Hi, our dealers keep getting the same request from restaurants: they can't find enough runners, so they want a robot that carries food from the kitchen to the tables. I'd like us to make one with three trays. Staff load it, pick a table on it, and it drives there by itself. Plan for about 3,000 a year.

Each tray carries 10 kg, with at least 350 x 430 mm of flat surface and room for 160 mm tall glasses. The top one should be no higher than 850 mm, so seated guests can reach it. Some customers will want the trays spaced differently, without drilling. It has to pass between tables, so at most 600 mm wide and 650 mm long, and under 1.55 m high so staff see over it. It should do 1.2 m/s, climb 5 degree ramps and cross 8 mm door strips, fully loaded, on tiles that get mopped wet. One charge lasts ten hours. It charges from a plug-in lead, or goes to a station by itself; we'll draw the station to suit. It mustn't run into guests or chair legs or drive off a step, and anyone nearby must be able to stop it at once. People will lean on it: 100 N backwards at its highest point, or 100 N down on a tray's front edge, mustn't break anything. Two people carry it up stairs, so 55 kg empty at most.

You know our shop: we build catering trolleys. We have no welding bay, and the deburring tumbler takes nothing longer than about 350 mm.

The designer's answer:

**What the dining room asks**

The trays set the plan. I take 420 x 494 mm each, which leaves 408 x 482 mm flat inside the bends. Supports at the sides and a base around them still fit the 600 mm gap. Thirty kilos on an estimated 46 kg robot makes 76 kg, or 746 N. On 5 degrees that pulls back with 65 N. Rolling resistance (about 15 N) and a gentle 0.5 m/s² start (38 N) bring it to 118 N.

**Two columns instead of a mast**

One mast at the back would leave three sides open, but each tray would hang from it with its load 250 mm out: 3 x 98 N x 0.25 m = 74 N m all the time. Two columns beside the trays leave front and back open and carry the load almost directly, so I take those. They lean back 7.5 degrees, which sets the screen back to the middle of the top tray and leaves the front 220 mm open above. The upper two trays sit 41 mm forward on their brackets to cancel most of the lean, so all three centres stay within 30 mm of each other.

The worst tray load is 100 N on the front edge, 288 mm from the middle of the bracket, with the 10 kg still on the tray and 41 mm ahead of it. Together that is 33 N m. Near a corner, one bracket takes almost all of it: at most 800 N of pull on its rear M4 tray screw, 41 mm behind the front one, or about 90 MPa. The tray itself, counting only the strip over that bracket and its guard, sees 27 N m / 204 mm³ = 130 MPa at the bracket's front edge, against 195 for 5052-H32. Each bracket has a tongue that enters a slot in the column, plus three M4 screws into the 6 mm inner wall. Five spare slots with tapped holes in each column give the other tray heights.

The columns are an aluminium extrusion, sawn and milled, with a hollow that also carries the cables. With 100 N at the top of the head, each column takes 58 N m at its foot. That is only about 5 MPa in the section, so the joint decides. Two 6 mm dowels 52 mm apart would take 1.1 kN each even if the four M6 bolts slipped. One dowel stands in a slot, so their spacing may scatter.

Trays are 3 mm aluminium. Steel of the same thickness would add about 10 kg, most of it high up, and break the 55 kg limit. They are laser-cut with four folded guards and open corners, so nothing needs welding. They are too long for the tumbler, so a router breaks their edges by 0.3 mm. It can't reach the last 10 mm or so beside the bends. Staff could cut themselves there, so a hand file finishes those ends. The frame plates and the yoke beam are too long for the tumbler as well and need the router too.

**Keeping two tyres on the floor**

Driving the front wheels with castors behind is simple, but the tail swings out in every turn. Two driven wheels at mid-length let the robot turn about its own middle, with a castor near each corner. Six wheels on a stiff frame would lose drive in any hollow, so each driven wheel sits on a sprung arm that pivots 110 mm ahead of it.

The spring (3 mm wire, 36 mm outside, ten coils, 132 mm free, 93 mm fitted) gives about 90 N. Over 158/110 that is 129 N at the tyre, and the arm and wheel add their weight to make about 155 N. A 3 mm hollow costs only 14 N. Empty, 140 to 145 N stays on the castors, and the payload goes to them too: 109 N each, against 40 kg rated. Rubber stops end the travel at 6 degrees, 11.5 mm at the wheel.

A gear motor in line with the axle would have less than 100 mm between wheel and battery well, and would have to share it with the arm. A motor inside the wheel leaves that room to the arm. With a 140 mm tyre, 118 N asks 4.1 N m per wheel; the motor gives 6 N m rated and 15 peak. At 180 rpm it runs 1.3 m/s.

With the whole laden robot on one wheel, the hollow axle sees 750 N x 39 mm at its clamp notch, about 120 MPa in C45. Four M6 screws at 3 N m press its 8.7 mm flat on the arm with roughly 10 kN. That holds 10 kN x 4.3 mm = 43 N m against the motor's 15. Hub and cover are die-cast, and each has its bearing seat and locating diameters turned in one chucking, because the air gap depends on them.

**Frame, shells and head**

Without welding, the frame is a 5 mm steel plate at the bottom, a 3 mm plate above and four turned posts between. The battery (25.9 V, 24 Ah) hangs in a folded well through the lower plate, its middle 77 mm above the floor. The power, motion and wheel boards and the fan sit on the upper plate, under a sealed deck. The plate's air slots keep clear of the battery.

The covers are injection moulded in PC-ABS and ABS, which 3,000 sets a year justify. That asks for draft, even walls, mostly 2 to 4 mm thick, and edges that lean 4 degrees where mould halves shut on each other. The skirt is one piece, so no upright seam runs down to its hem.

The head carries a 10.1 inch touch display, tilted back 15 degrees on a folded steel bracket. The bracket's weakest place is beside the cable hatch, where 44 mm of width remains. 100 N at the top of the head, 152 mm higher, gives at most 130 MPa there at 4 mm thickness; 3 mm would reach 230, right at the 235 of this steel.

A lidar looks out of a slot 139 to 162 mm above the floor, over about 190 degrees, and a depth camera sits above it. Two infrared sensors under the nose and one outside each front castor look for steps. A camera behind the head watches the ceiling for position.

Power and the lead of the yoke's stop buttons go up the left column, and data up the right. The motor leads pass through the hollow axles and have a loop for the arm's travel.

**Building it and getting back in**

Castors, well, posts and wheel arms go on the lower plate first, then battery, lidar and skirt. The columns are dowelled to their feet on the bench and come down with the upper plate, which compresses the springs. Boards, upper shells, deck, yoke, head, column covers and trays follow. The yoke's stop buttons are plugged in before its cap closes.

Battery, lidar, castors and wheel arms come out from below, the arms once their motor leads are unplugged from the boards. For the boards, take off the lowest tray and its brackets, prise up the deck and slide it up the columns. The price of the one-piece skirt is that it only comes off after the upper plate and columns are lifted.

**Against the brief**

- Trays: met. 10 kg each; 408 x 482 mm flat with rounded corners (350 x 430 asked); 187 mm clear under the brackets (160 asked) and 218 mm between them; top surface at 762 mm (850 allowed); five spare heights, of which the highest would put a tray at 875 mm, over the limit, so that slot must come out.
- Size: width and height met, length to be checked. 525 mm wide of 600, 1,375 mm high of 1,550 and, as drawn, 562 mm long over the rear stop button. The feet it needs at the rear make it about 600 mm long, plus what ramp clearance adds, and that must stay within 650.
- Mass: met as drawn, 46 to 47 kg. The feet, brakes and tail sensors still to be added may weigh 8 kg at most.
- Speed: not yet shown. 180 rpm gives 1.3 m/s against 1.2, but if that is at 24 V, a nearly empty pack (7 x 3 V = 21 V) gives only 1.15. The motor's winding must reach 164 rpm there.
- Ramp: to be tested. The motors manage it with 4.1 N m of 6, but starting on it the tyres need a friction of about 0.33, which wet tile may not give. If so, they need a grippier tread or more spring load.
- Ten hours: 622 Wh / 55 W = 11 h, but the 55 W is an estimate, to be tested. That leaves 7 W (622 / 10 - 55) for the wheel brakes and the tail's sensors, and two brakes held open at full voltage take more. Their current must drop once they are open, and if the average still passes 62 W, the battery must grow.
- 8 mm strip: to be tested. From rest the front castors need about 190 N. The thrust presses the tyres down further, yet they still need a friction of about 0.5, which wet tile may not give. Should it stall there, the front castors must be larger.
- 100 N loads: strength met, with the base held; stability missed. Standing free and empty, the robot tips at 50 to 65 N at the top of the head (451 N x 0.17 m / 1.36 m = 56 N), and its front castors lift at about 20 N. Firm taps on the screen will rock it; weaker springs would steady it but cost grip, so their load must be settled before release. Fixed feet behind the rear castors must catch it 0.30 m behind its centre of gravity (100 x 1.36 / 451), plus what ramp clearance adds, still to be worked out.
- Charging: by lead, met with a socket at the rear (24 Ah / 6 A = 4 h); by station, two contacts under the tail, docking to be tested.
- Finding the table: to be tested. Screen, lidar, cameras and computer are drawn; the software that maps the room and steers by them isn't part of the model.
- Obstacles and steps: to be tested ahead, missed to the rear. The lidar is blind to the rear. The floor sensors under the nose look only 74 mm ahead of the front castors' contact, so at 1 m/s² of braking they save the robot below about 0.4 m/s, if it meets the step squarely. Above that the depth camera must see the step. Where it can't show 0.72 m of clear floor (1.2² / 2), plus the distance covered before braking starts, the robot slows to 0.3 m/s. Down a wet 5 degree ramp the laden tyres may not brake that hard (76 + 65 - 15 = 126 N, a friction of about 0.5), so its speed there must come from braking tests. At a step that slants by 45 degrees the two under the nose alone would look just 3 mm ahead (74 x 0.71 - 70 x 0.71). The sensor outside each front castor, 40 mm ahead of its contact and 63 mm further out, makes that at least 54 mm at any slant. That saves the robot at 0.3 m/s (0.3² / 2 = 45 mm) if braking starts within 30 ms. The tail still needs floor and distance sensors; their places among dock, socket and switch panel have yet to be found.
- Stopping by hand: buttons met, holding missed. The red button at the rear is 99 mm above the floor, so with it alone most people would have to walk round and stoop. Two more stand on the yoke, 1.18 m up, one each side of the head. But there is no friction brake: after a stop the shorted motors let the robot creep at an estimated 0.07 m/s on 5 degrees, and switched off it rolls freely. Each driven wheel needs a spring-applied brake of 3.5 N m, half as much again as the ramp asks (65 x 0.07 / 2 = 2.3), with a hand release; room for it has yet to be found.
- Wet floors: to be tested. Wheel bearings rely on their own seals.

**What can still topple or roll away**

The rear feet, the wheel brakes and the tail's sensors aren't in the model that follows yet, and every one of them holds up its release.

design.py (build123d, millimetres) builds the pieces and their assembly, and ends with product, the parts list, where each made piece names the folder of its shop programs. Its other words: bodies: what moves as one, the first standing still; joins: how the copies of a body hold; joints: a tree, each at 0 in the pose drawn; stops: copies that meet at the end of a range; rolls: how it runs on the floor; springs: their two ends; cables: drawn only; order: each copy with the way it comes from, and how far; show: about six seconds of the product at work; along: threaded on before the wire is fixed; carries: the load of its use; yearly: how many are made in a year; spec: the ratings, loads, sizes and flows of such a product; drives: what moves each axis; tools: tool points with their payload. Part 1 of 4:

FILE: design.py
"""Three-tray restaurant delivery robot. It faces -y; its left side is +x."""
import functools
import itertools
import math

from build123d import *


# Base shells
WALL, THIN_WALL, SKIRT_WALL, SEAM = 3, 2.5, 4, 0.8
HALF_W, HALF_L, CORNER_R, END_R = 246.5, 263, 104, 545  # outline at the deck
HEM_Z, DECK_Z = 30, 245
UPPER_DRAFT, LOWER_DRAFT, HEM_OUT = 1.5, 2.5, 16
WALL_R, THIN_R, ROOT_R = 1.5, 1.2, 0.8  # inside corners of mouldings: between walls, between thin walls, at the roots of bosses, flanges and low rims
SHUT_OFF = 4  # lean of the edges along which a mould's halves shut on each other
SLOT_Z0, SLOT_Z1, SLOT_END_Y, BAND_Z = 139, 162, -184, 149
UPPER_CREASE = [(-194, 102), (-146, 219), (-61, 219), (0, 146.5)]  # y, z
LOWER_CREASE = [(-181, 81), (-140, 195), (-65, 195), (-6, 123)]
HUMP = [(-151, 222, 20), (-57, 222, 8), (4, BAND_Z, 24)]  # top edge of the skirt: y, z, radius
BAND_START_Y = 113  # the rear band's ends, at the skirt
FRONT_FLANGE_Z = SLOT_Z0 - THIN_WALL
SEAL_W, SEAL_T, SEAL_ROOM, DECK_LIP = 3, 2, 2.2, 1.8  # foam strip round the deck: free width, height, width as squeezed; the lip behind it
DECK_UNDER = DECK_Z - WALL
DECK_GATE_Y = HALF_L - WALL - SEAM  # a flat on the deck's rear edge leaves room for the gate's vestige
LEDGE_Z, LEDGE_X, LEDGE_Y = DECK_UNDER - SEAL_T, 213, 215
SKIRT_BOSSES = [(s * x, y) for x, y in ((110, -234), (75, 241), (229, 110)) for s in (1, -1)]
FRONT_BOSSES = [(s * x, y) for x, y in ((125, -228), (227, -110)) for s in (1, -1)]
REAR_BOSSES = [(s * x, y) for x, y in ((125, 228), (226, 140)) for s in (1, -1)]
SKIRT_HOLE, SHELL_HOLE = 5.1, 3.8  # for M4 and M3, with room for the shrinkage between far bosses
CLIP_X, CLIP_W, CLIP_T, CLIP_DROP, BARB, CATCH_RAMP = 92, 12, 1.6, 16, 1.4, 12  # the ramp is steeper than the columns lean
PRY_W, PRY_H = 12, 1.4  # slots for a blade under the deck's rear edge
LINER_WALL, LINER_INSET = [(260, -187), (60, -163)], SKIRT_WALL + SEAM
LINER_SCREWS = [(s * 120, -156) for s in (1, -1)]
BEZEL_Z, BEZEL_TOP, BEZEL_FOOT, BEZEL_BACK_Y = 211, 73.5, 52, -249
WINDOW_W, WINDOW_H, WINDOW_T, WINDOW_Z = 72, 22, 1, 230
PANEL_W, PANEL_H, PANEL_Z, PANEL_Y, PANEL_SCREW_X, BUTTON_X = 100, 42, 99, 254, 42, -27
FLAP_X, FLAP_Z, FLAP_W, FLAP_H = -116, 100, 38, 33
TETHER_AT, TETHER_END, TETHER_HOLE = (FLAP_X - 14, 113), 204, 3.2  # x, z and end y of the flap's tail
STRIP_W, STRIP_H = 258, 9
STRIP_SCREWS = [(s * 100, 242) for s in (1, -1)]

# Chassis
CHASSIS_T, PLATE_T, BRACKET_T, CHASSIS_Z, UPPER_Z = 5, 3, 2, 84, 163
CHASSIS_TOP, UPPER_TOP, UPPER_INSET = CHASSIS_Z + CHASSIS_T, UPPER_Z + PLATE_T, SKIRT_WALL + 0.5
FOOT_Y, FOOT_T, FOOT_L, FOOT_X0, FOOT_TOP = -10, 4, 300, 166, 236
POST_X, POST_SPAN, POST_D, POST_L, POST_THREAD = 190, 270, 16, UPPER_Z - CHASSIS_TOP, 15
POSTS = [(s * POST_X, FOOT_Y + e * POST_SPAN / 2) for s in (1, -1) for e in (-1, 1)]
FOOT_SCREWS = [(s * POST_X, FOOT_Y + e * 40) for s in (1, -1) for e in (-1, 1)]
FOOT_BOLTS, FOOT_CABLE_Z = [(e * 18, z) for z in (198, 226) for e in (-1, 1)], 212
FOOT_DOWELS, FOOT_DOWEL_D = [(e * 26, FOOT_CABLE_Z) for e in (-1, 1)], 6
DOWEL_SLOT = (1, 0.03)  # the second dowel of a pair stands in a slot that points at the first: longer and wider than the dowel by these
CASTOR_X, CASTOR_Y, CASTOR_HOLES, CASTOR_D, TRAIL = 150, 188, 46, 65, 22
CASTORS = [(s * CASTOR_X, e * CASTOR_Y) for e in (-1, 1) for s in (1, -1)]
CASTOR_SCREWS = [(x + a * CASTOR_HOLES / 2, y + b * CASTOR_HOLES / 2) for x, y in CASTORS for a in (-1, 1) for b in (-1, 1)]
BATTERY, WELL_T, WELL_SCREW_X = (130, 250, 82), 2, 81
PAD_T, PAD_UNDER, PAD_OVER = 5, 3.7, 3.3  # foam: free, and as squeezed under and over the battery
BATTERY_Z = HEM_Z + WELL_T + PAD_UNDER
WELL_SCREWS = [(s * WELL_SCREW_X, y) for s in (1, -1) for y in (-100, -50, 50, 100)]
STRAP_SCREWS = [(s * WELL_SCREW_X, 0) for s in (1, -1)]
LIDAR_Y, LIDAR_Z, LIDAR_HOLES = -210, 105, 40
LIDAR_FEET = [(s * 46, LIDAR_Y + e * 18) for s in (1, -1) for e in (-1, 1)]
DOCK_Y, DOCK_Z, DOCK_PITCH, DOCK_SCREW_X = 200, 33, 38, 50
CONTACT, CONTACT_T, CONTACT_POCKET = (26, 32, 4), 1.5, 1
FLOOR_SENSORS, FLOOR_HOLES, FLOOR_LEAD_Y, FLOOR_LEAD_HOLE = [(s * 80, -240) for s in (1, -1)], 34, -200, 12
OUTER_SENSOR = (213, -206)  # the left floor sensor outside the front castors, turned by 45 degrees; clear of the castor's swing
SOCKET_Y, SOCKET_Z, SOCKET_HOLES = 238, 106, 27
CAMERA_Y, CAMERA_SCREW_X = -238, 54
CAMERA_FEET = [(s * 58, -214) for s in (1, -1)]
FAN_AT, FAN_HOLES = (0, 178), 50
GROMMETS = [(96, 10), (-96, 10), (0, 4), (72, -124), (70, 195), (-70, 195), (-72, -124)]
BOARD_T, BOARD_Z, BOARD_RIM = 1.6, UPPER_Z + 10, 5
POWER_BOARD, POWER_AT = (160, 92), (0, 84)
MOTION_BOARD, MOTION_AT = (100, 70), (0, -105)
DRIVER_BOARD, DRIVERS_AT = (104, 84), [(106, -60), (-106, -60)]

# Suspension and drive wheels
WHEEL_D, WHEEL_X = 140, 188
AXLE_Z = WHEEL_D / 2
ARM_X, ARM_W, ARM_T, ARM_TOP, ARM_DEPTH, ARM_NOSE, ARM_TAIL = 134, 50, 4, 64, 30, -124, 68
PIVOT_Y, PIVOT_Z, PIN_D, BUSH_D, SWING = -110, 46, 10, 12, 6
YOKE_GAP = ARM_W + 2.6  # inside the pivot bracket: two bush flanges and their play
PIVOT_SCREWS = [(s * ARM_X + a * 10, PIVOT_Y + b * 10) for s in (1, -1) for a in (-1, 1) for b in (-1, 1)]
CLAMP_L, CLAMP_W, CLAMP_H, CLAMP_GAP = 34, 54, 20, 0.3
CLAMP_HOLES = [(a * 10, b * 18) for a in (-1, 1) for b in (-1, 1)]
CLAMP_DOWELS, CLAMP_DOWEL_D, CLAMP_SLOT_DEPTH = [(0, b * 18) for b in (-1, 1)], 5, 7
SPRING_Y, SPRING_D, SPRING_WIRE, SPRING_COILS, SPRING_FREE = 48, 36, 3, 10, 132  # 155 N on each tyre, which leaves 145 N on the empty robot's castors
SEAT_D, SEAT_T = SPRING_D + 2, 3
SPRING_L = UPPER_Z - ARM_TOP - 2 * SEAT_T
HANGER_Y, STOP_D, STOP_H, SLEEVE_D, SLEEVE_WALL, SLEEVE_L = -55, 24, 12.9, 10, 1.8, 43.9
RIM_D, MAGNET_D, HUB_Z0, HUB_Z1, HUB_FLOOR, COVER_T, COVER_PCD = 116, 103, -19, 23, 19.5, 3.5, 109.5
BEARING_D, BEARING_BORE, BEARING_W, INNER_BEARING_Z, OUTER_BEARING_Z = 32, 15, 9, -21, 9
AXLE_FLATS, AXLE_BORE, COLLAR_D, COLLAR_END, STATOR_SEAT, LEAD_Z, LEAD_HOLE = 12, 8, 25, -1, 22, -6, 7
AXLE_END, FLAT_END = ARM_X - CLAMP_L / 2 - 3 - WHEEL_X, ARM_X + ARM_W / 2 - WHEEL_X
AXLE_NOTCH = [ARM_X - WHEEL_X + e * (CLAMP_L / 2 + 0.15) for e in (-1, 1)]  # the clamp lies between its shoulders and so sets the track
ENCODER_PILOT, ENCODER_PEGS = (40, 3), [(-19, e * 5) for e in (-1, 1)]
HALL_SLOTS, HALL_BOARD_Z = (110, 170, 230), -16.3  # three slots apart: 240 degrees of the motor's ten pole pairs
KEY_W, KEY_L, KEY_DEPTH, KEY_Z = 4, 8, 2.5, 3.4

# Columns and yoke: x across, y square to the column, z up along it from the deck
LEAN, COLUMN_Y = 7.5, -4
COLUMN = Pos(0, COLUMN_Y, DECK_Z) * Rot(-LEAN, 0, 0)
COLUMN_X0, COLUMN_X1, COLUMN_IN, COLUMN_OUT, COVER_HALF = 212, 243, 36, 46.5, 47.5
COLUMN_Z0, COLUMN_Z1, INNER_T, OUTER_X = -68, 836, 6, 231
COLLAR_X, COLLAR_T, COLLAR_H, COLLAR_BLEND = 200, 2, 8.5, 6
SPARE_STATIONS, STATION_SLOT, STATION_HOLES = [419, 479, 634, 665, 851], (24, 5), [(0, 7), (-15, -7), (15, -7)]
COVER_SCREWS = [(-24, 56), (24, 56), (-24, 137), (24, 137), (-25, 503), (25, 509), (0, 758)]  # the first two lie behind the lowest bracket
COVER_SINK, COVER_BOSS_HOLE, RISER_Y = (7.2, 3.2), 8.5, 11  # counterbore of a cover screw; the cable passes beside the top boss
COVER_HOOKS, HOOK_W, HOOK_BARB, HOOK_WINDOW = [(62, -43), (104, -12)], 10, 1.5, (8, 12)  # at the rear edge of a window in the column foot
BEAM_BOLTS = [(-21, 779), (21, 779)]
BLANK_AT, BLANK_SINK, FLANK_T = (224.5, 25), 6.72, 4.3  # x, z of the spare fixing hole in the front flank
SHOULDER_Z, PEAK_X, YOKE_TOP, BELLY_Z, BLEND_R = 853, 135, 916, (821, 829), 14
LIP = [(58, 825), (88, 833), (108, 872), (PEAK_X + 10, 932)]  # edge of the apron round the head: x, z
YOKE_GATE_X, GATE_RELIEF = 14, (14, 0.6)  # the shell's gate on its rear rim; width and depth of the room for its vestige under the cap
BADGE, BADGE_DEPTH = [(80, 872), (68, 901)], 0.9  # sunk field on the yoke's back, which runs out downward: half width, z
BEAM_TOP, BEAM_HALF, BEAM_LEG = 861, 31, 768
YOKE_SCREWS = [(s * 185, e * 15) for s in (1, -1) for e in (-1, 1)]
YOKE_BUTTONS = [(s * 116, 5) for s in (1, -1)]  # stop buttons on the flat of the cap, beside the head
NECK_SCREWS = [(s * 30, e * 12) for s in (1, -1) for e in (-1, 1)]

# Trays
TRAY_W, TRAY_L, TRAY_T, TRAY_R, MAT_T = 420, 494, 3, 64, 1.5
SIDE_GUARD, END_GUARD, GUARD_R = (352, 16), (274, 11), 3  # length, height; corner radius
EDGE_BREAK = 0.3  # on the cut edges of the trays and the upper plate
TRAY_Z, TRAY_SHIFT = [311, 534, 757], [0, 1, 1]
TRAY_HOLE_PITCH, TRAY_HOLE, TRAY_SINK = 41, 4.8, 9
BRACKET_REACH, BRACKET_W, BRACKET_H, BRACKET_BACK, BRACKET_DROP, TRAY_SCREW_X = 48, 60, 32, 4, 19, 192

# Head: x across, y back from the glass, z up from the middle of the screen
HEAD_TILT = 15
HEAD = Pos(0, 27, 1222.5) * Rot(-HEAD_TILT, 0, 0)
HEAD_ON_YOKE = COLUMN.inverse() * HEAD
HEAD_W, HEAD_H, HEAD_R, HEAD_MID, HEAD_D, HEAD_BACK = 196, 293, 45, 11.5, 56, 64
HEAD_DRAFT, HEAD_FLOOR, BACK_RIM = 1, 8, HEAD_D + 0.3
SCREEN_W, SCREEN_H = 136, 217  # 10.1 inch, 16:10
LENS_AT, LIGHT_SENSOR_AT, MIC_PORTS = (35, 136), (54, 136), [(-52, 136), (6, 136)]
SIDE_DIMPLE_Z, SIDE_HOLE_Z, CHIN_HOLE_X = -47, -67, 62
GRILLE_W, SIDE_GRILLE_L, CHIN_GRILLE_L, GRILLE_T, GRILLE_Y, GRILLE_Z = 36, 68, 104, 1.5, 30, 52
HEAD_SCREWS = [(s * 44, z) for s in (1, -1) for z in (-30, 70)]
BACK_SCREWS = [(0, 97), (0, -72)]
HEAD_HATCH = (72, 55, 5, 0, 40.5)  # over the computer and the three sockets that are plugged last
GRILLE_PITCH, GRILLE_HOLE = 3, 1.6
GRILLE_RELIEF = (7, 0.7)  # length and depth of the room beside a grille's edge for its gate's vestige
SPEAKER, SPEAKER_MOUTH, SPEAKER_EARS = (70, 34), 26, [(e * 43, -7) for e in (-1, 1)]
HEAD_BOARD, HEAD_BOARD_Z, HEAD_BOARD_Y = (136, 86), 20, 19
HOUSING_SCREWS, SPACER_L, LID_T = [(-42, 4), (0, 4), (42, 4)], 30, 2
HOUSING = [(69, -47.4, 35, 149, -36.2), (70, 32, 36, 149, 74), (76, 41, 40, 167, 95), (75, 108, 39, 152, 152)]  # half width and z at the head; half width, y and z at the tail
NECK_T, NECK_SHOULDER, NECK_TOP, NECK_HOLE = 4, 77, 95, 24
SHELF_L, CEILING_CAMERA_Y, LID_VENTS_Y = 90, 76, 35  # the camera stands in the housing's tail, where its 120 degree cone clears the head


def tan(degrees):
    return math.tan(math.radians(degrees))


def rounded(*corners):
    """A face from corners (x, y) or (x, y, radius)."""
    points, runs = [Vector(c[0], c[1]) for c in corners], []
    for k, (corner, p) in enumerate(zip(corners, points)):
        a, b = (points[k - 1] - p).normalized(), (points[(k + 1) % len(points)] - p).normalized()
        half, r = math.radians(a.get_angle(b)) / 2, corner[2] if len(corner) > 2 else 0
        runs.append([p + a * (r / math.tan(half)), p + (a + b).normalized() * (r / math.sin(half) - r), p + b * (r / math.tan(half))] if r else [p])
    edges = []
    for run, following in zip(runs, runs[1:] + runs[:1]):
        edges += [Edge.make_three_point_arc(*run)] if len(run) > 1 else []
        edges += [Edge.make_line(run[-1], following[0])] if (run[-1] - following[0]).length > 1e-6 else []
    face = Face(Wire(edges))
    return face if face.normal_at().Z > 0 else -face


def both_sides(*corners):
    """A face that is symmetric about x = 0, from the corners of its +x half."""
    return rounded(*corners, *[(-c[0], *c[1:]) for c in reversed(corners)])


def oblong(w, h, r=0, x=0, y=0):
    return rounded(*[(x + a * w / 2, y + b * h / 2, r) for a, b in ((1, -1), (1, 1), (-1, 1), (-1, -1))])


def folded(t, *path):
    """The section of a sheet t thick along a middle line, bent at an inside radius of t."""
    points, sides = [Vector(*p) for p in path], ([], [])
    ways = [(b - a).normalized() for a, b in zip(points, points[1:])]
    for p, a, b in zip(points, ways[:1] + ways, ways + ways[-1:]):
        across, turn = Vector(-a.Y - b.Y, a.X + b.X) * (t / 2 / (1 + a.dot(b))), a.cross(b).Z
        for side, sign in zip(sides, (1, -1)):
            q = p + across * sign
            side.append((q.X, q.Y, 0 if abs(turn) < 1e-9 else t if turn * sign > 0 else 2 * t))
    return rounded(*sides[0], *reversed(sides[1]))


def along_x(face, x0, x1):
    """The face, read as (y, z), extruded from x0 to x1."""
    return Solid.extrude(Plane.YZ.offset(x0) * face, (x1 - x0, 0, 0))


def along_y(face, y0, y1):
    """The face, read as (x, z), extruded from y0 to y1."""
    return Solid.extrude(Plane.XZ.offset(-y0) * face, (0, y1 - y0, 0))


def along_z(face, z0, z1):
    return Solid.extrude(Plane.XY.offset(z0) * face, (0, 0, z1 - z0))


def tapered(plane, *levels):
    """A drafted body through (face, height above the plane)."""
    return Solid.make_loft([(plane.offset(h) * face).outer_wire() for face, h in levels], ruled=True)


def block(x0, x1, y0, y1, z0, z1):
    return Solid.make_box(abs(x1 - x0), abs(y1 - y0), abs(z1 - z0), Plane((min(x0, x1), min(y0, y1), min(z0, z1))))


def peg(start, end, d, d_end=None):
    """A cylinder or drafted pin between two points."""
    way = Vector(end) - Vector(start)
    plane = Plane(start, z_dir=way)
    return Solid.make_cone(d / 2, d_end / 2, way.length, plane) if d_end else Solid.make_cylinder(d / 2, way.length, plane)


def turned(*profile):
    """A body of revolution about z from corners (radius, z)."""
    return Solid.revolve(Plane.XZ * rounded(*profile), 360, Axis.Z)


def eased(knots, at, span=10):
    """The value at a place on a line of knots whose corners are blended over span each way."""
    def straight(u):
        u = min(max(u, knots[0][0]), knots[-1][0])
        (a, p), (b, q) = next(pair for pair in zip(knots, knots[1:]) if u <= pair[1][0])
        return p + (q - p) * (u - a) / (b - a)
    return sum(straight(at + span * k / 10) for k in range(-10, 11)) / 21


def inside_corners(part, axis=None, *levels):
    """The sharp inside edges of a part: all, or those that lie at these levels along an axis."""
    beside, found = {}, []
    for face in part.faces():
        for edge in face.edges():
            if not axis or any(all(abs((edge @ u).dot(axis.direction) - level) < 0.01 for u in (0, 0.3, 0.6)) for level in levels):
                if edge in beside and face.normal_at(edge @ 0.5).cross(edge % 0.5).dot(beside[edge].normal_at(edge @ 0.5)) > 0.4:
                    found.append(edge)
                beside[edge] = face
    return found


def dowel_slot(d):
    """Length and width of the slot for a dowel."""
    return d + DOWEL_SLOT[0], d + DOWEL_SLOT[1]


def board_holes(size, at=(0, 0)):
    return [(at[0] + a * (size[0] / 2 - BOARD_RIM), at[1] + b * (size[1] / 2 - BOARD_RIM)) for a in (-1, 1) for b in (-1, 1)]


STANDOFFS = [p for size, at in ((POWER_BOARD, POWER_AT), (MOTION_BOARD, MOTION_AT), *((DRIVER_BOARD, at) for at in DRIVERS_AT)) for p in board_holes(size, at)]
FAN_SCREWS = [(FAN_AT[0] + a * FAN_HOLES / 2, FAN_AT[1] + b * FAN_HOLES / 2) for a in (-1, 1) for b in (-1, 1)]
BACKWARD = Plane(origin=(0, 0, 0), x_dir=(1, 0, 0), z_dir=(0, -1, 0))  # faces read as (x, z); heights are -y


# ---------------------------------------------------------------- base shells

CORNER_X = HALF_W - CORNER_R
END_ANGLE = math.asin(CORNER_X / (END_R - CORNER_R))
CORNER_Y = (END_R - CORNER_R) * math.cos(END_ANGLE) - END_R + HALF_L
QUARTER = [CORNER_Y, CORNER_R * (math.pi / 2 - END_ANGLE), END_R * END_ANGLE]  # side, corner, bowed end


def on_plan(run, out=0):
    """The point that lies out from the deck's outline, at run along it from the middle of the left side (rearward if positive)."""
    s = abs(run)
    if s <= QUARTER[0]:
        x, y = HALF_W + out, s
    elif s <= QUARTER[0] + QUARTER[1]:
        a = (s - QUARTER[0]) / CORNER_R
        x, y = CORNER_X + (CORNER_R + out) * math.cos(a), CORNER_Y + (CORNER_R + out) * math.sin(a)
    else:
        a = (sum(QUARTER) - s) / END_R
        x, y = (END_R + out) * math.sin(a), HALF_L - END_R + (END_R + out) * math.cos(a)
    return x, math.copysign(y, run)


def plan(out):
    """The deck's outline, grown by out."""
    a, b, c, d = (on_plan(s, out) for s in (QUARTER[0], QUARTER[0] + QUARTER[1] / 2, QUARTER[0] + QUARTER[1], sum(QUARTER)))
    edges = []
    for s in (1, -1):
        at = lambda p, i=1, j=1: (s * i * p[0], s * j * p[1])
        edges += [Edge.make_line(at(a, 1, -1), at(a)), Edge.make_three_point_arc(at(a), at(b), at(c)),
                  Edge.make_three_point_arc(at(c), at(d), at(c, -1)), Edge.make_three_point_arc(at(c, -1), at(b, -1), at(a, -1))]
    return Face(Wire(edges))


def upper_out(z):
    return (DECK_Z - z) * tan(UPPER_DRAFT)


def lower_out(z):
    return HEM_OUT - (z - HEM_Z) * tan(LOWER_DRAFT)


def drum(inset, z0, z1, out=upper_out):
    """The drafted wall of the base as a solid."""
    return tapered(Plane.XY, *[(plan(out(z) - inset), z) for z in (z0, z1)])


@functools.cache
def skirt_body(inset):
    """The stepped skirt as a solid: hem, lower crease, upper crease and top, joined by straight lines."""
    runs = [sum(QUARTER) * k / 42 for k in range(-42, 43)]
    rings = []
    for height, out in ((lambda y: HEM_Z - inset, lower_out), (lambda y: eased(LOWER_CREASE, y), lower_out),
                        (lambda y: eased(UPPER_CREASE, y), upper_out), (lambda y: DECK_Z + inset, upper_out)):
        half = [(*on_plan(s, out(z) - inset), z) for s in runs for z in [height(on_plan(s)[1])]]
        ways = [Vector(way * (runs[1] - runs[0]), 0, 0) for way in (1, -1)]
        left = Edge.make_spline(half, ways, parameters=list(range(len(half))), scale=False)
        right = Edge.make_spline([(-x, y, z) for x, y, z in reversed(half)], ways[::-1], parameters=list(range(len(half))), scale=False)
        rings.append(Wire([left, right]))
    return Solid.make_loft(rings, ruled=True)


def hump_edge(up):
    """The top edge of the skirt from the end of the lidar slot to the rear, moved out of the skirt by up: corners (y, z, radius)."""
    (y0, z0, r0), (y1, z1, r1), (y2, z2, r2) = HUMP
    return [(SLOT_END_Y - 1.1 * up, SLOT_Z0), (y0 - 0.6 * up, z0 + up, r0 + up), (y1 + 0.5 * up, z1 + up, r1 + up), (y2 + 0.5 * up, z2 + up, r2 - up)]


def below_seam(up=0):
    return along_x(rounded((-400, -40), (-400, SLOT_Z0), *hump_edge(up), (400, BAND_Z + up), (400, -40)), -400, 400)


def deep_boss(at, z0, z1, bore, hole):
    """A hollow boss from a flange at z1 down to a plate at z0, and the room in it for its screw: both solids."""
    x, y = at
    flare = 2 * (z1 - z0) * tan(1.5)
    return (peg((x, y, z0), (x, y, z1 - 1), bore + 4.4, bore + 4.4 + flare),
            peg((x, y, z0 + WALL), (x, y, z1 + 1), bore, bore + flare) + peg((x, y, z0 - 1), (x, y, z0 + WALL + 1), hole))


def rear_openings():
    """The openings in the skirt for the switch panel and the socket flap."""
    return [along_y(oblong(PANEL_W + 0.6, PANEL_H + 0.6, 8.3, 0, PANEL_Z), 264, 400), along_y(oblong(FLAP_W + 0.6, FLAP_H + 0.6, 5.3, FLAP_X, FLAP_Z), 252, 400)]


@functools.cache
def make_skirt():
    front = along_z(oblong(600, 120, 0, 0, SLOT_END_Y - 62), FRONT_FLANGE_Z - THIN_WALL, FRONT_FLANGE_Z) - along_z(plan(-22), 0, DECK_Z)
    rear = along_z(oblong(600, 240, 0, 0, 195), BAND_Z - WALL, BAND_Z + 1) - along_z(plan(-26), 0, DECK_Z)
    tops = [FRONT_FLANGE_Z if y < 0 else BAND_Z for x, y in SKIRT_BOSSES]
    bosses = [deep_boss(at, CHASSIS_TOP, top, 9.5, SKIRT_HOLE) for at, top in zip(SKIRT_BOSSES, tops)]
    with BuildPart() as skirt:
        add(skirt_body(0) & below_seam())
        add(skirt_body(SKIRT_WALL) - front - rear, mode=Mode.SUBTRACT)
        add([peg((x, y, top - (THIN_WALL if y < 0 else WALL)), (x, y, top), 22) for (x, y), top in zip(SKIRT_BOSSES, tops)])
        add([outside for outside, _ in bosses])
        add([peg((x, y, BAND_Z - 1), (x, y, BAND_Z - 9), 6.4, 6) for x, y in STRIP_SCREWS])
        add([room for _, room in bosses], mode=Mode.SUBTRACT)
        add([peg((x, y, BAND_Z - 10), (x, y, BAND_Z + 1), 2.1, 2.3) for x, y in STRIP_SCREWS], mode=Mode.SUBTRACT)
        fillet(inside_corners(skirt.part, Axis.Z, BAND_Z - WALL), WALL_R)
        fillet(inside_corners(skirt.part, Axis.Z, FRONT_FLANGE_Z - THIN_WALL, FRONT_FLANGE_Z, CHASSIS_TOP + WALL), ROOT_R)
        add(rear_openings(), mode=Mode.SUBTRACT)
    return skirt.part


def column_edge(z, n):
    """y at height z of the line that lies n behind the column's middle."""
    return COLUMN_Y + (z - DECK_Z) * tan(LEAN) + n / math.cos(math.radians(LEAN))


def catch_ramp(x, way, half, front, back, z0=LEDGE_Z - CLIP_DROP, z1=LEDGE_Z + 1):
    """What lies from front to back behind the ramp that leads a clip of the deck down."""
    y = lambda z: LEDGE_Y + 0.3 + (z - LEDGE_Z + CLIP_DROP) * tan(CATCH_RAMP)
    side = rounded(*[(way * (y(z) + behind), z) for behind, z in ((front, z0), (back, z0), (back, z1), (front, z1))])
    return along_x(side, x - half - 1, x + half + 1) & tapered(Plane.XY, *[(oblong(2 * (half + (z - LEDGE_Z) * tan(SHUT_OFF)), 60, 0, x, way * LEDGE_Y), z) for z in (z0, z1)])


def upper_shell(z0, region, bosses, way):
    """A wall of the upper base with its ledge for the deck, deep bosses and two ramped catches."""
    ledge = along_z(oblong(600, 600) - oblong(2 * LEDGE_X, 2 * LEDGE_Y, 60), LEDGE_Z - THIN_WALL, LEDGE_Z)
    parts = [deep_boss(at, UPPER_TOP, LEDGE_Z, 11, SHELL_HOLE) for at in bosses]
    with BuildPart() as shell:
        add(drum(0, z0, DECK_Z))
        add(drum(WALL, z0 - 1, LEDGE_Z) - ledge, mode=Mode.SUBTRACT)
        add(tapered(Plane.XY, (plan(-WALL - 0.02), LEDGE_Z), (plan(0.04 - WALL), DECK_Z + 1)), mode=Mode.SUBTRACT)
        add(region, mode=Mode.INTERSECT)
        add([outside for outside, _ in parts])
        add([room for _, room in parts], mode=Mode.SUBTRACT)
        fillet(inside_corners(shell.part, Axis.Z, LEDGE_Z - THIN_WALL), WALL_R)
        fillet(inside_corners(shell.part, Axis.Z, LEDGE_Z, UPPER_TOP + WALL), ROOT_R)
        add([catch_ramp(x, way, CLIP_W / 2 + 3, 0, 2.2, z1=LEDGE_Z - 1) for x in (CLIP_X, -CLIP_X)])
        add([catch_ramp(x, way, CLIP_W / 2 + 4, -8, 0, z0=LEDGE_Z - WALL - 1) for x in (CLIP_X, -CLIP_X)], mode=Mode.SUBTRACT)
    return shell.part


def bezel_outline(grow, top=BEZEL_TOP, foot=BEZEL_FOOT, z0=BEZEL_Z):
    """The camera recess seen from the front, carried on 4 above the deck."""
    slope = (top - foot) / (DECK_Z - z0)
    return both_sides((foot + 0.55 * grow, z0 - grow, 12 + grow), (top + 4 * slope + 1.2 * grow, DECK_Z + 4))


@functools.cache
def make_front_shell():
    ahead = along_x(rounded((-300, 100), (column_edge(100, -COVER_HALF - SEAM), 100), (column_edge(260, -COVER_HALF - SEAM), 260), (-300, 260)), -300, 300)
    with BuildPart() as shell:
        add(upper_shell(SLOT_Z1, ahead - below_seam(SEAM), FRONT_BOSSES, -1))
        add(along_y(bezel_outline(0.4), -280, -200), mode=Mode.SUBTRACT)
    return shell.part


def band_end(z):
    """y at height z of the seam between the rear band and a column cover."""
    return BAND_START_Y + (z - BAND_Z) * tan(SHUT_OFF)


def strip_notch(grow=0, y0=245, y1=280):
    """The notch in the rear band for the light strip."""
    x, top = STRIP_W / 2 + 0.4 + grow, STRIP_H + 1.2 + grow
    return along_y(both_sides((x + top * tan(SHUT_OFF), BAND_Z), (x, BAND_Z + top)), y0, y1)


@functools.cache
def make_rear_band():
    behind = along_x(rounded((band_end(100), 100), (300, 100), (300, 260), (band_end(260), 260)), -300, 300)
    with BuildPart() as band:
        add(upper_shell(BAND_Z + SEAM, behind, REAR_BOSSES, 1))
        add(strip_notch(), mode=Mode.SUBTRACT)
        add(pry_slots(DECK_UNDER, DECK_Z + 1), mode=Mode.SUBTRACT)  # they also drain the seam
    return band.part


def pry_slots(z0, z1):
    return [block(x - PRY_W / 2, x + PRY_W / 2, 240, 280, z0, z1) - along_z(plan(-WALL - SEAL_ROOM + 0.2), z0 - 1, z1 + 1) for x in (CLIP_X, -CLIP_X)]


def column_shadow(play, r=3, x1=260):
    """The column's section with play, as it passes the deck on the left side."""
    slope = (COLUMN_OUT - COLUMN_IN) / (COLUMN_X1 - COLUMN_X0)
    half = lambda x: COLUMN_IN + (x - COLUMN_X0) * slope + play
    x0 = COLUMN_X0 - play
    return rounded((x0, -half(x0), r), (x1, -half(x1)), (x1, half(x1)), (x0, half(x0), r))


def deck_clip(x, way):
    """A clip whose barb has a 45 degree back, so that the deck can be prised off."""
    y, z, out = LEDGE_Y - 0.1, LEDGE_Z - CLIP_DROP + 0.3, BARB + 0.3
    side = rounded(*[(way * u, w) for u, w in ((y - CLIP_T - 0.2, DECK_UNDER + 1), (y, DECK_UNDER + 1), (y, z), (y + out, z - out), (y + out, z - out - 0.6), (y - 0.4, z - 5.5), (y - CLIP_T + 0.3, z - 5.5))])
    return along_x(side, x - CLIP_W / 2, x + CLIP_W / 2) & tapered(Plane.XY, (oblong(CLIP_W - 0.7, 20, 0, x, way * y), z - 6), (oblong(CLIP_W - 0.1, 20, 0, x, way * y), DECK_UNDER + 2))


def deck_opening(inset):
    """The opening between walls, columns and camera bezel at the height of the seal, moved in by inset."""
    column = Pos(0.65, column_edge(LEDGE_Z + SEAL_T / 2, 0)) * column_shadow(inset + 0.65, 4 + inset)
    bezel = both_sides((97.5 + inset / 4, inset - 271), (50 + inset / 4, BEZEL_BACK_Y + THIN_WALL + inset + 0.1))
    return plan(-WALL - inset).cut(column, column.mirror(Plane.YZ), bezel).face()


def deck_band(outer, inner, z1):
    return along_z(deck_opening(outer), LEDGE_Z, z1) - along_z(deck_opening(inner), LEDGE_Z - 1, z1 + 1)


def deck_seal():
    """The foam strip; its lower edge follows the round between wall and ledge."""
    strip = deck_band(SEAL_ROOM - SEAL_W, SEAL_ROOM, DECK_UNDER)
    return strip.fillet(ROOT_R, strip.faces().sort_by(Axis.Z)[0].outer_wire().edges())


@functools.cache
def make_deck():
    notch = Pos(0, COLUMN_Y) * column_shadow(1.2)
    rib = lambda w, l, x, y: tapered(Plane.XY, (oblong(w - 0.4, l - 0.4, 0, x, y), DECK_UNDER - 9), (oblong(w, l, 0, x, y), DECK_UNDER + 1))
    with BuildPart() as deck:
        with BuildSketch(Plane.XY.offset(DECK_UNDER)):
            add(plan(-WALL - 0.3))
            add([notch, notch.mirror(Plane.YZ)], mode=Mode.SUBTRACT)
            add(both_sides((BEZEL_TOP + 2, -270), (BEZEL_TOP + 2, -256.5), (52, BEZEL_BACK_Y + 3.4)), mode=Mode.SUBTRACT)
            add(oblong(100, 10, 0, 0, DECK_GATE_Y + 5), mode=Mode.SUBTRACT)
        extrude(amount=WALL)
        add(deck_band(SEAL_ROOM, SEAL_ROOM + DECK_LIP, DECK_UNDER + 1))  # the lip stands on the ledges and backs the seal
        add(pry_slots(DECK_UNDER - 1, DECK_UNDER + PRY_H), mode=Mode.SUBTRACT)
        add([rib(1.8, 380, x, 0) for x in (-180, -120, -40, 40, 120, 180)] + [rib(364, 1.8, 0, y) for y in (-170, -60, 60, 170)])
        add([deck_clip(x, way) for x in (CLIP_X, -CLIP_X) for way in (1, -1)])
    return deck.part


def behind_liner(back, z0, z1):
    """All that lies more than back behind the wall of the lidar slot."""
    at = lambda z: both_sides(*[(x, y + back + (z - SLOT_Z0) * tan(2), 150 * (x < 100)) for x, y in reversed(LINER_WALL)], (LINER_WALL[0][0], -60))
    return tapered(Plane.XY, (at(z0), z0), (at(z1), z1))


def liner_out(z):
    """The liner's edge follows the skirt at its floor, and leans in above it."""
    return upper_out(FRONT_FLANGE_Z) - (z - FRONT_FLANGE_Z) * tan(SHUT_OFF)


@functools.cache
def make_slot_liner():
    with BuildPart() as liner:
        add([block(-255, 255, -280, -100, FRONT_FLANGE_Z, SLOT_Z0), behind_liner(0, FRONT_FLANGE_Z, UPPER_Z)])
        add([behind_liner(THIN_WALL, FRONT_FLANGE_Z - 1, UPPER_Z - THIN_WALL), behind_liner(22, FRONT_FLANGE_Z - 2, UPPER_Z + 1)], mode=Mode.SUBTRACT)
        add(drum(LINER_INSET, FRONT_FLANGE_Z - 1, UPPER_Z + 1, liner_out), mode=Mode.INTERSECT)
        fillet(inside_corners(liner.part, Axis.Z, SLOT_Z0, UPPER_Z - THIN_WALL), THIN_R)
        add([peg((x, y, UPPER_Z - 1), (x, y, UPPER_Z - 10), 6.4, 6) for x, y in LINER_SCREWS])
        fillet(inside_corners(liner.part, Axis.Z, UPPER_Z - THIN_WALL), ROOT_R)
        add([peg((x, y, UPPER_Z - 11), (x, y, UPPER_Z + 1), 2.1, 2.3) for x, y in LINER_SCREWS], mode=Mode.SUBTRACT)
        add(along_z(oblong(90, 56, 5, 0, LIDAR_Y), SLOT_Z0 - 5, SLOT_Z0 + 1), mode=Mode.SUBTRACT)
    return liner.part


def bezel_recess(grow, back):
    """The room in the camera bezel, grown by grow, with its floor back further in."""
    return tapered(BACKWARD, (bezel_outline(grow - 1.2), 266), (bezel_outline(grow - 1.5), 262.5 - 2 * back), (bezel_outline(grow - 1.5, 50.5, 42, 214.5), -BEZEL_BACK_Y - back))


@functools.cache
def make_camera_bezel():
    with BuildPart() as bezel:
        add(tapered(BACKWARD, (bezel_outline(0), 266), (bezel_outline(-0.2), 257.5), (bezel_outline(0.3, 50.5, 42, 214.5), -BEZEL_BACK_Y - THIN_WALL)))
        add([drum(0, BEZEL_Z - 5, DECK_Z + 1) & along_x(rounded((-270, 200), (-240, 200), (-240, DECK_Z - 30 * tan(1)), (-270, DECK_Z)), -90, 90)], mode=Mode.INTERSECT)
        add([peg((x, -257.4, WINDOW_Z), (x, CAMERA_Y, WINDOW_Z), 6.5, 5.8) for x in (CAMERA_SCREW_X, -CAMERA_SCREW_X)])
        add(bezel_recess(0, 0), mode=Mode.SUBTRACT)
        add([peg((x, -253, WINDOW_Z), (x, CAMERA_Y + 1, WINDOW_Z), 2, 2.4) for x in (CAMERA_SCREW_X, -CAMERA_SCREW_X)], mode=Mode.SUBTRACT)
        add(along_y(oblong(WINDOW_W + 0.3, WINDOW_H + 0.3, WINDOW_H / 2 + 0.15, 0, WINDOW_Z), BEZEL_BACK_Y - 1, BEZEL_BACK_Y + 1), mode=Mode.SUBTRACT)
        add(along_y(oblong(WINDOW_W - 4, WINDOW_H - 4, WINDOW_H / 2 - 2, 0, WINDOW_Z), BEZEL_BACK_Y, BEZEL_BACK_Y + 5), mode=Mode.SUBTRACT)
    return bezel.part


def make_camera_window():
    with BuildPart() as window:
        with BuildSketch():
            SlotOverall(WINDOW_W, WINDOW_H)
        extrude(amount=WINDOW_T)
    return window.part


def panel_cup(inset, y0, y1=280):
    at = lambda y: oblong(PANEL_W - 2 * inset - (277 - y) * 0.05, PANEL_H - 2 * inset - (277 - y) * 0.05, 8 - inset, 0, PANEL_Z)
    return tapered(BACKWARD, (at(y0), -y0), (at(y1), -y1))


def make_switch_panel():
    with BuildPart() as panel:
        add(panel_cup(0, PANEL_Y) & drum(0, 60, 130, lower_out))
        add(panel_cup(2, PANEL_Y + THIN_WALL, 281), mode=Mode.SUBTRACT)
        fillet(inside_corners(panel.part), THIN_R)
        fillet(panel.faces().sort_by(Axis.Y)[0].edges(), THIN_R + 2)
        for x, d in ((0, 16.2), (BUTTON_X, 12.2), (PANEL_SCREW_X, 3.4), (-PANEL_SCREW_X, 3.4)):  # 16 and 12 mm panel holes
            add(peg((x, PANEL_Y - 1, PANEL_Z), (x, PANEL_Y + 4, PANEL_Z), d), mode=Mode.SUBTRACT)
    return panel.part


def tether():
    """The flap's tail: its barb is drawn through a hole in the socket's tab, and the open flap hangs on it."""
    tail = turned((0, 0), (1, 0), (2.1, 4), (2.1, 4.6), (1.1, 5.6), (1.7, 60), (0, 60))
    return Plane((TETHER_AT[0], TETHER_END, TETHER_AT[1]), z_dir=(0, 1, 0)) * tail


def make_socket_flap():
    with BuildPart() as flap:
        add(along_y(oblong(FLAP_W, FLAP_H, 5, FLAP_X, FLAP_Z), 250, 280) & drum(0, 60, 130, lower_out))
        add(peg((FLAP_X, SOCKET_Y + 9, SOCKET_Z), (FLAP_X, 265, SOCKET_Z), 18.8, 19.2) + (along_y(oblong(FLAP_W + 2, FLAP_H + 2, 0, FLAP_X, FLAP_Z), 249, 280) - drum(2, 59, 131, lower_out)), mode=Mode.INTERSECT)
        add(peg((FLAP_X, SOCKET_Y + 8, SOCKET_Z), (FLAP_X, 266, SOCKET_Z), 15.6, 15.3) & drum(2, 59, 131, lower_out), mode=Mode.SUBTRACT)  # caps the socket's nose
        add(along_y(oblong(12, 4, 1.5, FLAP_X, FLAP_Z + FLAP_H / 2), 250, 280), mode=Mode.SUBTRACT)  # for a fingernail
        add(tether() & drum(1, 60, 130, lower_out))
    return flap.part


def make_light_diffuser():
    with BuildPart() as diffuser:
        add(drum(0, BAND_Z, BAND_Z + STRIP_H + SEAM))
        add(along_y(both_sides((STRIP_W / 2 + 0.4, BAND_Z - 1), (STRIP_W / 2, BAND_Z + STRIP_H + 2)), 220, 280), mode=Mode.INTERSECT)
        add([tapered(Plane.XY, (plan(0.4), BAND_Z + 2), (plan(0.6), BAND_Z + 12)), along_z(plan(-21), BAND_Z - 1, BAND_Z + 3)], mode=Mode.SUBTRACT)
        fillet(inside_corners(diffuser.part), ROOT_R)
        add([peg((x, y, BAND_Z - 1), (x, y, BAND_Z + 3), 3.2) for x, y in STRIP_SCREWS], mode=Mode.SUBTRACT)
    return diffuser.part


# ---------------------------------------------------------------- columns and yoke

def column_corners():
    """The extruded profile of the left column: the corners of its outline and of its hollow."""
    slope = (COLUMN_OUT - COLUMN_IN) / (COLUMN_X1 - COLUMN_X0)
    at = lambda x, inset, r: (x, COLUMN_IN + (x - COLUMN_X0) * slope - inset, r)
    flip = lambda half: [(x, -y, r) for x, y, r in half] + half[::-1]
    return (flip([at(COLUMN_X0, 0, 4), at(COLUMN_X1, 0, 0.6), at(COLUMN_X1, 3.2, 0.6), at(OUTER_X + WALL, 3.2, 1)]),
            flip([at(COLUMN_X0 + INNER_T, FLANK_T, 1), at(OUTER_X, FLANK_T, 1)]))


def on_column(y, z):
    """A place (y, z) of the robot in the column's coordinates."""
    p = (COLUMN.inverse() * Pos(0, y, z)).position
    return p.Y, p.Z


STATIONS = sorted(SPARE_STATIONS + [z - BRACKET_DROP for z in TRAY_Z])
STATION_SLOTS = [on_column(column_edge(z, 0), z) for z in STATIONS]
STATION_SCREWS = [on_column(column_edge(z, 0) + a, z + b) for z in STATIONS for a, b in STATION_HOLES]
COLUMN_BOLTS = [on_column(FOOT_Y + a, z) for a, z in FOOT_BOLTS]
COLUMN_DOWELS = [on_column(FOOT_Y + a, z) for a, z in FOOT_DOWELS]
COLUMN_CABLE = on_column(FOOT_Y, FOOT_CABLE_Z)
FLANK = math.degrees(math.atan2(COLUMN_OUT - COLUMN_IN, COLUMN_X1 - COLUMN_X0))


def flank_seat(side):
    """Where the blanking screw lies flush in a column's front flank, z pointing out of it."""
    x, z = BLANK_AT
    return Plane((side * x, -COLUMN_IN - (x - COLUMN_X0) * tan(FLANK), z), z_dir=(-side * tan(FLANK), -1, 0))


@functools.cache
def make_left_column():
    outline, hollow = (rounded(*corners) for corners in column_corners())
    inner = lambda p, d: peg((COLUMN_X0 - 1, *p), (COLUMN_X0 + INNER_T + 1, *p), d)
    outer = lambda p, d: peg((OUTER_X - 1, *p), (OUTER_X + WALL + 1, *p), d)
    seat = flank_seat(1)
    with BuildPart() as column:
        with BuildSketch(Plane.XY.offset(COLUMN_Z0)):
            add(outline)
            add(hollow, mode=Mode.SUBTRACT)
        extrude(amount=COLUMN_Z1 - COLUMN_Z0)
        with BuildSketch(Plane.YZ.offset(COLUMN_X0)):
            with Locations(*STATION_SLOTS):
                SlotOverall(*STATION_SLOT, rotation=LEAN)
            with Locations(COLUMN_DOWELS[1]):
                SlotOverall(*dowel_slot(FOOT_DOWEL_D), rotation=LEAN)
        extrude(amount=INNER_T, mode=Mode.SUBTRACT)
        add([inner(p, 4) for p in STATION_SCREWS] + [inner(p, 5) for p in BEAM_BOLTS], mode=Mode.SUBTRACT)  # M4, M5
        add([inner(p, 6.6) for p in COLUMN_BOLTS] + [inner(COLUMN_DOWELS[0], FOOT_DOWEL_D), inner(COLUMN_CABLE, 18)], mode=Mode.SUBTRACT)  # dowel hole H7
        add([inner(p, 3.9) + peg((COLUMN_X0 - 1, *p), (COLUMN_X0 + COVER_SINK[1], *p), COVER_SINK[0]) for p in COVER_SCREWS], mode=Mode.SUBTRACT)
        add([outer(p, COVER_BOSS_HOLE) for p in COVER_SCREWS] + [outer(p, 11) for p in COLUMN_BOLTS + BEAM_BOLTS], mode=Mode.SUBTRACT)
        add(seat * turned((0, 1), (BLANK_SINK / 2, 1), (BLANK_SINK / 2, 0), (1.5, 1.5 - BLANK_SINK / 2), (1.5, -FLANK_T - 1), (0, -FLANK_T - 1)), mode=Mode.SUBTRACT)  # M3
    return column.part


def make_right_column():
    with BuildPart() as column:
        add(make_left_column().mirror(Plane.YZ))
    return column.part


SHOULDER_ANGLE = math.atan2(YOKE_TOP - SHOULDER_Z, HALF_W - PEAK_X)
SHOULDER_R = 25
COVER_END_X = HALF_W - SHOULDER_R * (1 - math.sin(SHOULDER_ANGLE))  # where the cover's curl meets the cap


def arch(inset, z0=-10):
    """The frame's outline seen along the column's y, moved in by inset, as a solid."""
    shoulder, peak = math.tan(math.pi / 4 - SHOULDER_ANGLE / 2), math.tan(SHOULDER_ANGLE / 2)
    return along_y(both_sides((HALF_W - inset, z0), (HALF_W - inset, SHOULDER_Z - inset * shoulder, SHOULDER_R - inset), (PEAK_X - inset * peak, YOKE_TOP - inset, 20 - inset)), -200, 200)


def cover_outline():
    """The L of a column cover, seen from the side."""
    (y1, z1, _), (y2, z2, r2) = hump_edge(SEAM)[2:]
    fall = (z1 - z2) / (y2 - y1)
    knee = (z1 + fall * (y1 - column_edge(0, -COVER_HALF))) / (1 + fall * tan(LEAN))
    return rounded((column_edge(1150, -COVER_HALF), 1150), (column_edge(knee, -COVER_HALF), knee, 16), (y2, z2, r2), (band_end(z2) - SEAM, z2),
                   (band_end(DECK_Z) - SEAM, DECK_Z), (column_edge(DECK_Z, COVER_HALF), DECK_Z, 14), (column_edge(1150, COVER_HALF), 1150))


def cover_side(inset):
    """On the column, all that lies inside the outer face of the left cover, moved in by inset."""
    foot = along_y(rounded((150, 60), (HALF_W + upper_out(60) - inset, 60), (HALF_W - inset, DECK_Z), (150, DECK_Z)), -180, 220)
    return (arch(inset, -60) & COLUMN.inverse() * block(150, 300, -180, 400, DECK_Z, 1200)) + COLUMN.inverse() * foot


def cover_hook(y, z):
    """A hook that snaps into a window of the column foot, and beside it a rib that stands on the foot."""
    root, back, edge = HALF_W - 1, COLUMN_X0 - FOOT_T - 0.2, y - 0.2
    hook = rounded((root, edge - 2.6), (root, edge), (back, edge), (back, edge + HOOK_BARB), (back - 1, edge + HOOK_BARB), (back - 6, edge - 0.8), (back - 6, edge - 1.7))
    rib = rounded((root, y - 14.1), (root, y - 11.9), (COLUMN_X0, y - 12.3), (COLUMN_X0, y - 13.7))
    draft = tapered(Plane.YZ, (oblong(60, HOOK_W - 1, 0, y, z), back - 7), (oblong(60, HOOK_W, 0, y, z), root + 1))
    return [along_z(side, z - HOOK_W, z + HOOK_W) & draft for side in (hook, rib)]


@functools.cache
def make_left_cover():
    with BuildPart() as cover:
        add(COLUMN.inverse() * along_x(cover_outline(), COVER_END_X + 0.4, HALF_W + 5))
        add(cover_side(0), mode=Mode.INTERSECT)
        add(cover_side(WALL), mode=Mode.SUBTRACT)
        add([peg((HALF_W - 1, *p), (COLUMN_X0 + INNER_T, *p), 7.6, 7) for p in COVER_SCREWS])  # they reach through the hollow to the inner wall
        add([peg((HALF_W - WALL, *p), (COLUMN_X0 + INNER_T - 1, *p), 2.4, 2.9) for p in COVER_SCREWS], mode=Mode.SUBTRACT)
        add([solid for at in COVER_HOOKS for solid in cover_hook(*at)])
    return cover.part


def make_right_cover():
    with BuildPart() as cover:
        add(make_left_cover().mirror(Plane.YZ))
    return cover.part


def collar_bore(grow, z0=-1, z1=COLLAR_H + 1):
    """The room for the leaning column in its collar, with draft."""
    return tapered(Plane.XY, *[(Pos(1, 0) * column_shadow(1.6 + grow - z * tan(0.6), 4 + grow, 280), z) for z in (z0, z1)])


def collar_form(inset=0):
    """All that lies inside the collar's drafted edge and leaning end, moved in by inset."""
    outline = lambda d, end: rounded((COLLAR_X + d, d - 86, 30), (COLUMN_X1 - end, d - 100, 6), (COLUMN_X1 - end, 100 - d, 6), (COLLAR_X + d, 86 - d, 30))
    return tapered(Plane.XY, *[(outline(inset + z * tan(1), inset + z * tan(SHUT_OFF)), z) for z in (0, COLLAR_H + 1)])

def make_column_collar():
    with BuildPart() as collar:
        add([block(180, 300, -120, 120, 0, COLLAR_T), collar_bore(1.2, 0, COLLAR_H)])
        fillet(collar.faces().filter_by(Plane.XY).sort_by(Axis.Z)[1].inner_wires()[0].edges(), COLLAR_BLEND)
        add(collar_bore(0), mode=Mode.SUBTRACT)
        add(collar_form(), mode=Mode.INTERSECT)
    return collar.part


def behind_head(back, z):
    """y on the yoke, at its height z, of the plane that lies back behind the head's glass."""
    p = (HEAD_ON_YOKE * Pos(0, back, 0)).position
    return p.Y + (z - p.Z) * tan(HEAD_TILT - LEAN)


APRON = HEAD_BACK + 0.3


def yoke_row(x):
    """The yoke's section at x: (y, z) of its front top, front bottom, rear bottom and rear top edge."""
    u = abs(x)
    flare = max(u - COLUMN_X0, 0) * tan(FLANK)
    low_front, low_rear = (eased([(100, z), (150, COLUMN_Z1)], u, 14) for z in BELLY_Z)
    top = YOKE_TOP - max(u - PEAK_X, 0) * math.tan(SHOULDER_ANGLE)
    peak = behind_head(APRON + THIN_WALL + 0.3, YOKE_TOP)
    lip = min(eased(LIP, u, 9) + 4, YOKE_TOP) if u < PEAK_X else top
    front = behind_head(APRON + THIN_WALL + 0.3, lip) if u < PEAK_X else peak - (COVER_HALF - 0.3 + peak) * min((u - PEAK_X) / (COLUMN_X0 - PEAK_X), 1)
    return ((front, lip), (-eased([(55, 46), (90, 42), (120, COLUMN_IN - 1), (150, COLUMN_IN - 1), (190, COLUMN_IN)], u) - flare, low_front),
            (eased([(90, 44), (150, COLUMN_IN)], u, 14) + flare, low_rear), (eased([(105, 53), (165, COVER_HALF - 0.3)], u, 14), top))


def yoke_loft(section):
    """A body through the yoke's sections: the middle, the shoulders and the ends."""
    run = lambda a, b, n: Solid.make_loft([(Plane.YZ.offset(x) * section(x)).outer_wire() for x in (a + (b - a) * k / n for k in range(n + 1))])
    half = [run(PEAK_X, COLUMN_X0, 7), run(COLUMN_X0, COLUMN_X1, 1)]
    return run(-PEAK_X, PEAK_X, 26).fuse(*half, *[h.mirror(Plane.YZ) for h in half])


def yoke_trough(x):
    (ay, az), (by, bz), (cy, cz), (dy, dz) = yoke_row(x)
    t = THIN_WALL
    return rounded((ay, az), (by, bz, 3), (cy, cz, 3), (dy, dz), (dy - t, dz), (cy - t, cz + t, 1), (by + t, bz + t, 1), (ay + t, az))


def yoke_blend():
    """The round between the yoke's underside and the left column."""
    x, z, tip = COLUMN_X0, COLUMN_Z1 + 0.3, COLUMN_Z1 - BLEND_R
    side = rounded((x - BLEND_R - 4, z + 1), (x - BLEND_R - 4, z), (x - 1.4, z, BLEND_R), (x - 1.2, tip), (x - 0.3, tip), (x - 0.1, z + 1))
    return along_y(side, -40, 40) & tapered(Plane.XY, (oblong(600, 2 * COLUMN_IN - 9), tip - 1), (oblong(600, 2 * COLUMN_IN - 7), z + 2))


def blend_rooms(grow=0):
    """What is cored out of the two rounds from inside."""
    x, top, low = COLUMN_X0 - THIN_WALL + grow, COLUMN_Z1 + 4, COLUMN_Z1 - 2 - grow
    side = rounded((x - 11 - 2 * grow, top), (x - 1.2 - grow, low), (x - 0.2, low), (x, top))
    room = along_y(side, -40, 40) & tapered(Plane.XY, (oblong(600, 56 + 2 * grow), low - 1), (oblong(600, 57 + 2 * grow), top + 1))
    return [room, room.mirror(Plane.YZ)]


def badge_field():
    (_, z0), (_, z1) = BADGE
    _, _, (cy, cz), (dy, dz) = yoke_row(0)
    skin = lambda z: cy + (dy - cy) * (z - cz) / (dz - cz)
    floor = lambda z: skin(z) - BADGE_DEPTH * (z - z0) / (z1 - z0)
    (x0, _), (x1, _) = BADGE
    outline = both_sides((x0 + 4 * (x0 - x1) / (z1 - z0), z0 - 4), (x1, z1, 5))
    return along_y(outline, 40, 70) & along_x(rounded((floor(z0 - 5), z0 - 5), (70, z0 - 5), (70, z1 + 1), (floor(z1 + 1), z1 + 1)), -100, 100)


def yoke_ends(inset=0):
    """All that lies between the shell's two leaning end faces, moved in by inset."""
    return along_y(both_sides(*[(COLUMN_X1 - 0.1 - inset - (z - COLUMN_Z1) * tan(SHUT_OFF), z) for z in (600, 950)]), -200, 200)


@functools.cache
def make_yoke_shell():
    seat = BEAM_TOP - PLATE_T
    with BuildPart() as yoke:
        add(yoke_loft(yoke_trough))
        add(arch(WALL + 0.3, 800) & yoke_ends(), mode=Mode.INTERSECT)
        add([yoke_blend(), yoke_blend().mirror(Plane.YZ)])
        add(blend_rooms(), mode=Mode.SUBTRACT)
        add(badge_field(), mode=Mode.SUBTRACT)
        add([peg((x, y, COLUMN_Z1 + 1), (x, y, seat), 14.4, 13.4) for x, y in YOKE_SCREWS])
        fillet([edge for edge in inside_corners(yoke.part) if any(math.dist(p, (edge.center().X, edge.center().Y)) < 8 for p in YOKE_SCREWS)], ROOT_R)
        add([peg((x, y, COLUMN_Z1 - 1), (x, y, seat - THIN_WALL), 10, 9) + peg((x, y, seat - 4), (x, y, seat + 1), 4.4) for x, y in YOKE_SCREWS], mode=Mode.SUBTRACT)
        add([block(s * (COLUMN_X0 + 4), s * 250, -31, 31, COLUMN_Z1 - 1, COLUMN_Z1 + 4) for s in (1, -1)], mode=Mode.SUBTRACT)  # for the beam's legs
    return yoke.part


def cap_plan():
    """The yoke cap seen from above."""
    end = COVER_END_X - 0.4
    xs = [-end + 2 * end * k / 30 for k in range(31)]
    rear = Edge.make_spline([(x, yoke_row(x)[3][0] + 0.3) for x in xs])
    front = [(end, -COVER_HALF), (COLUMN_X0, -COVER_HALF), (PEAK_X + 8, behind_head(APRON, YOKE_TOP) - 1), (PEAK_X, -60)]
    corners = [rear @ 1, *front, *[(-x, y) for x, y in reversed(front)], rear @ 0]
    return Face(Wire([rear, *(Edge.make_line(a, b) for a, b in zip(corners, corners[1:]))]))


def ahead_of(back):
    """On the yoke, all that lies ahead of the plane back behind the head's glass."""
    return HEAD_ON_YOKE * block(-200, 200, back - 60, back, -200, 20)


def apron_outline():
    half = [(x, eased(LIP, x, 9)) for x in range(0, PEAK_X + 6, 10)]
    lip = Edge.make_spline([(-x, z) for x, z in reversed(half[1:])] + half)
    return Face(Wire([lip, Edge.make_line(lip @ 1, lip @ 0)]))


def cap_notch(grow, front):
    outline = lambda g: both_sides((63 + g, front), (63 + g, -36), (36.5 + g, 20.5 + g, 4))
    return tapered(Plane.XY, *[(outline(grow - (YOKE_TOP - z) * tan(SHUT_OFF)), z) for z in (BEAM_TOP - 2 - grow, YOKE_TOP + 1)])


@functools.cache
def make_yoke_cap():
    with BuildPart() as cap:
        add(along_z(cap_plan(), 800, 930) & arch(0, 790))
        add(arch(WALL, 780), mode=Mode.SUBTRACT)
        add(along_y(apron_outline(), -70, -30) & arch(0, 790) & ahead_of(APRON + THIN_WALL))
        add(ahead_of(APRON) & block(-PEAK_X - 12, PEAK_X + 12, -100, 0, 800, 930), mode=Mode.SUBTRACT)
        add([peg((x, y, BEAM_TOP), (x, y, 900), 7.4, 8.2) & arch(1, 800) for x, y in YOKE_SCREWS])
        add([peg((x, y, BEAM_TOP - 1), (x, y, BEAM_TOP + 23), 3.1, 2.7) for x, y in YOKE_SCREWS], mode=Mode.SUBTRACT)
        add(cap_notch(0, -70), mode=Mode.SUBTRACT)  # for the head bracket
        fillet(inside_corners(cap.part, Axis.Z, YOKE_TOP - WALL), ROOT_R)
        add(along_y(oblong(GATE_RELIEF[0], 2 * GATE_RELIEF[1], 0, YOKE_GATE_X, YOKE_TOP - WALL), yoke_row(0)[3][0] - 2 * THIN_WALL, 70), mode=Mode.SUBTRACT)
        add([peg((x, y, YOKE_TOP - WALL - 1), (x, y, YOKE_TOP + 1), 16.2) for x, y in YOKE_BUTTONS], mode=Mode.SUBTRACT)  # 16 mm panel holes
    return cap.part


# ---------------------------------------------------------------- trays

TRAY_HOLES = [(s * TRAY_SCREW_X, k * TRAY_HOLE_PITCH) for s in (1, -1) for k in (-0.5, 0.5, 1.5)]
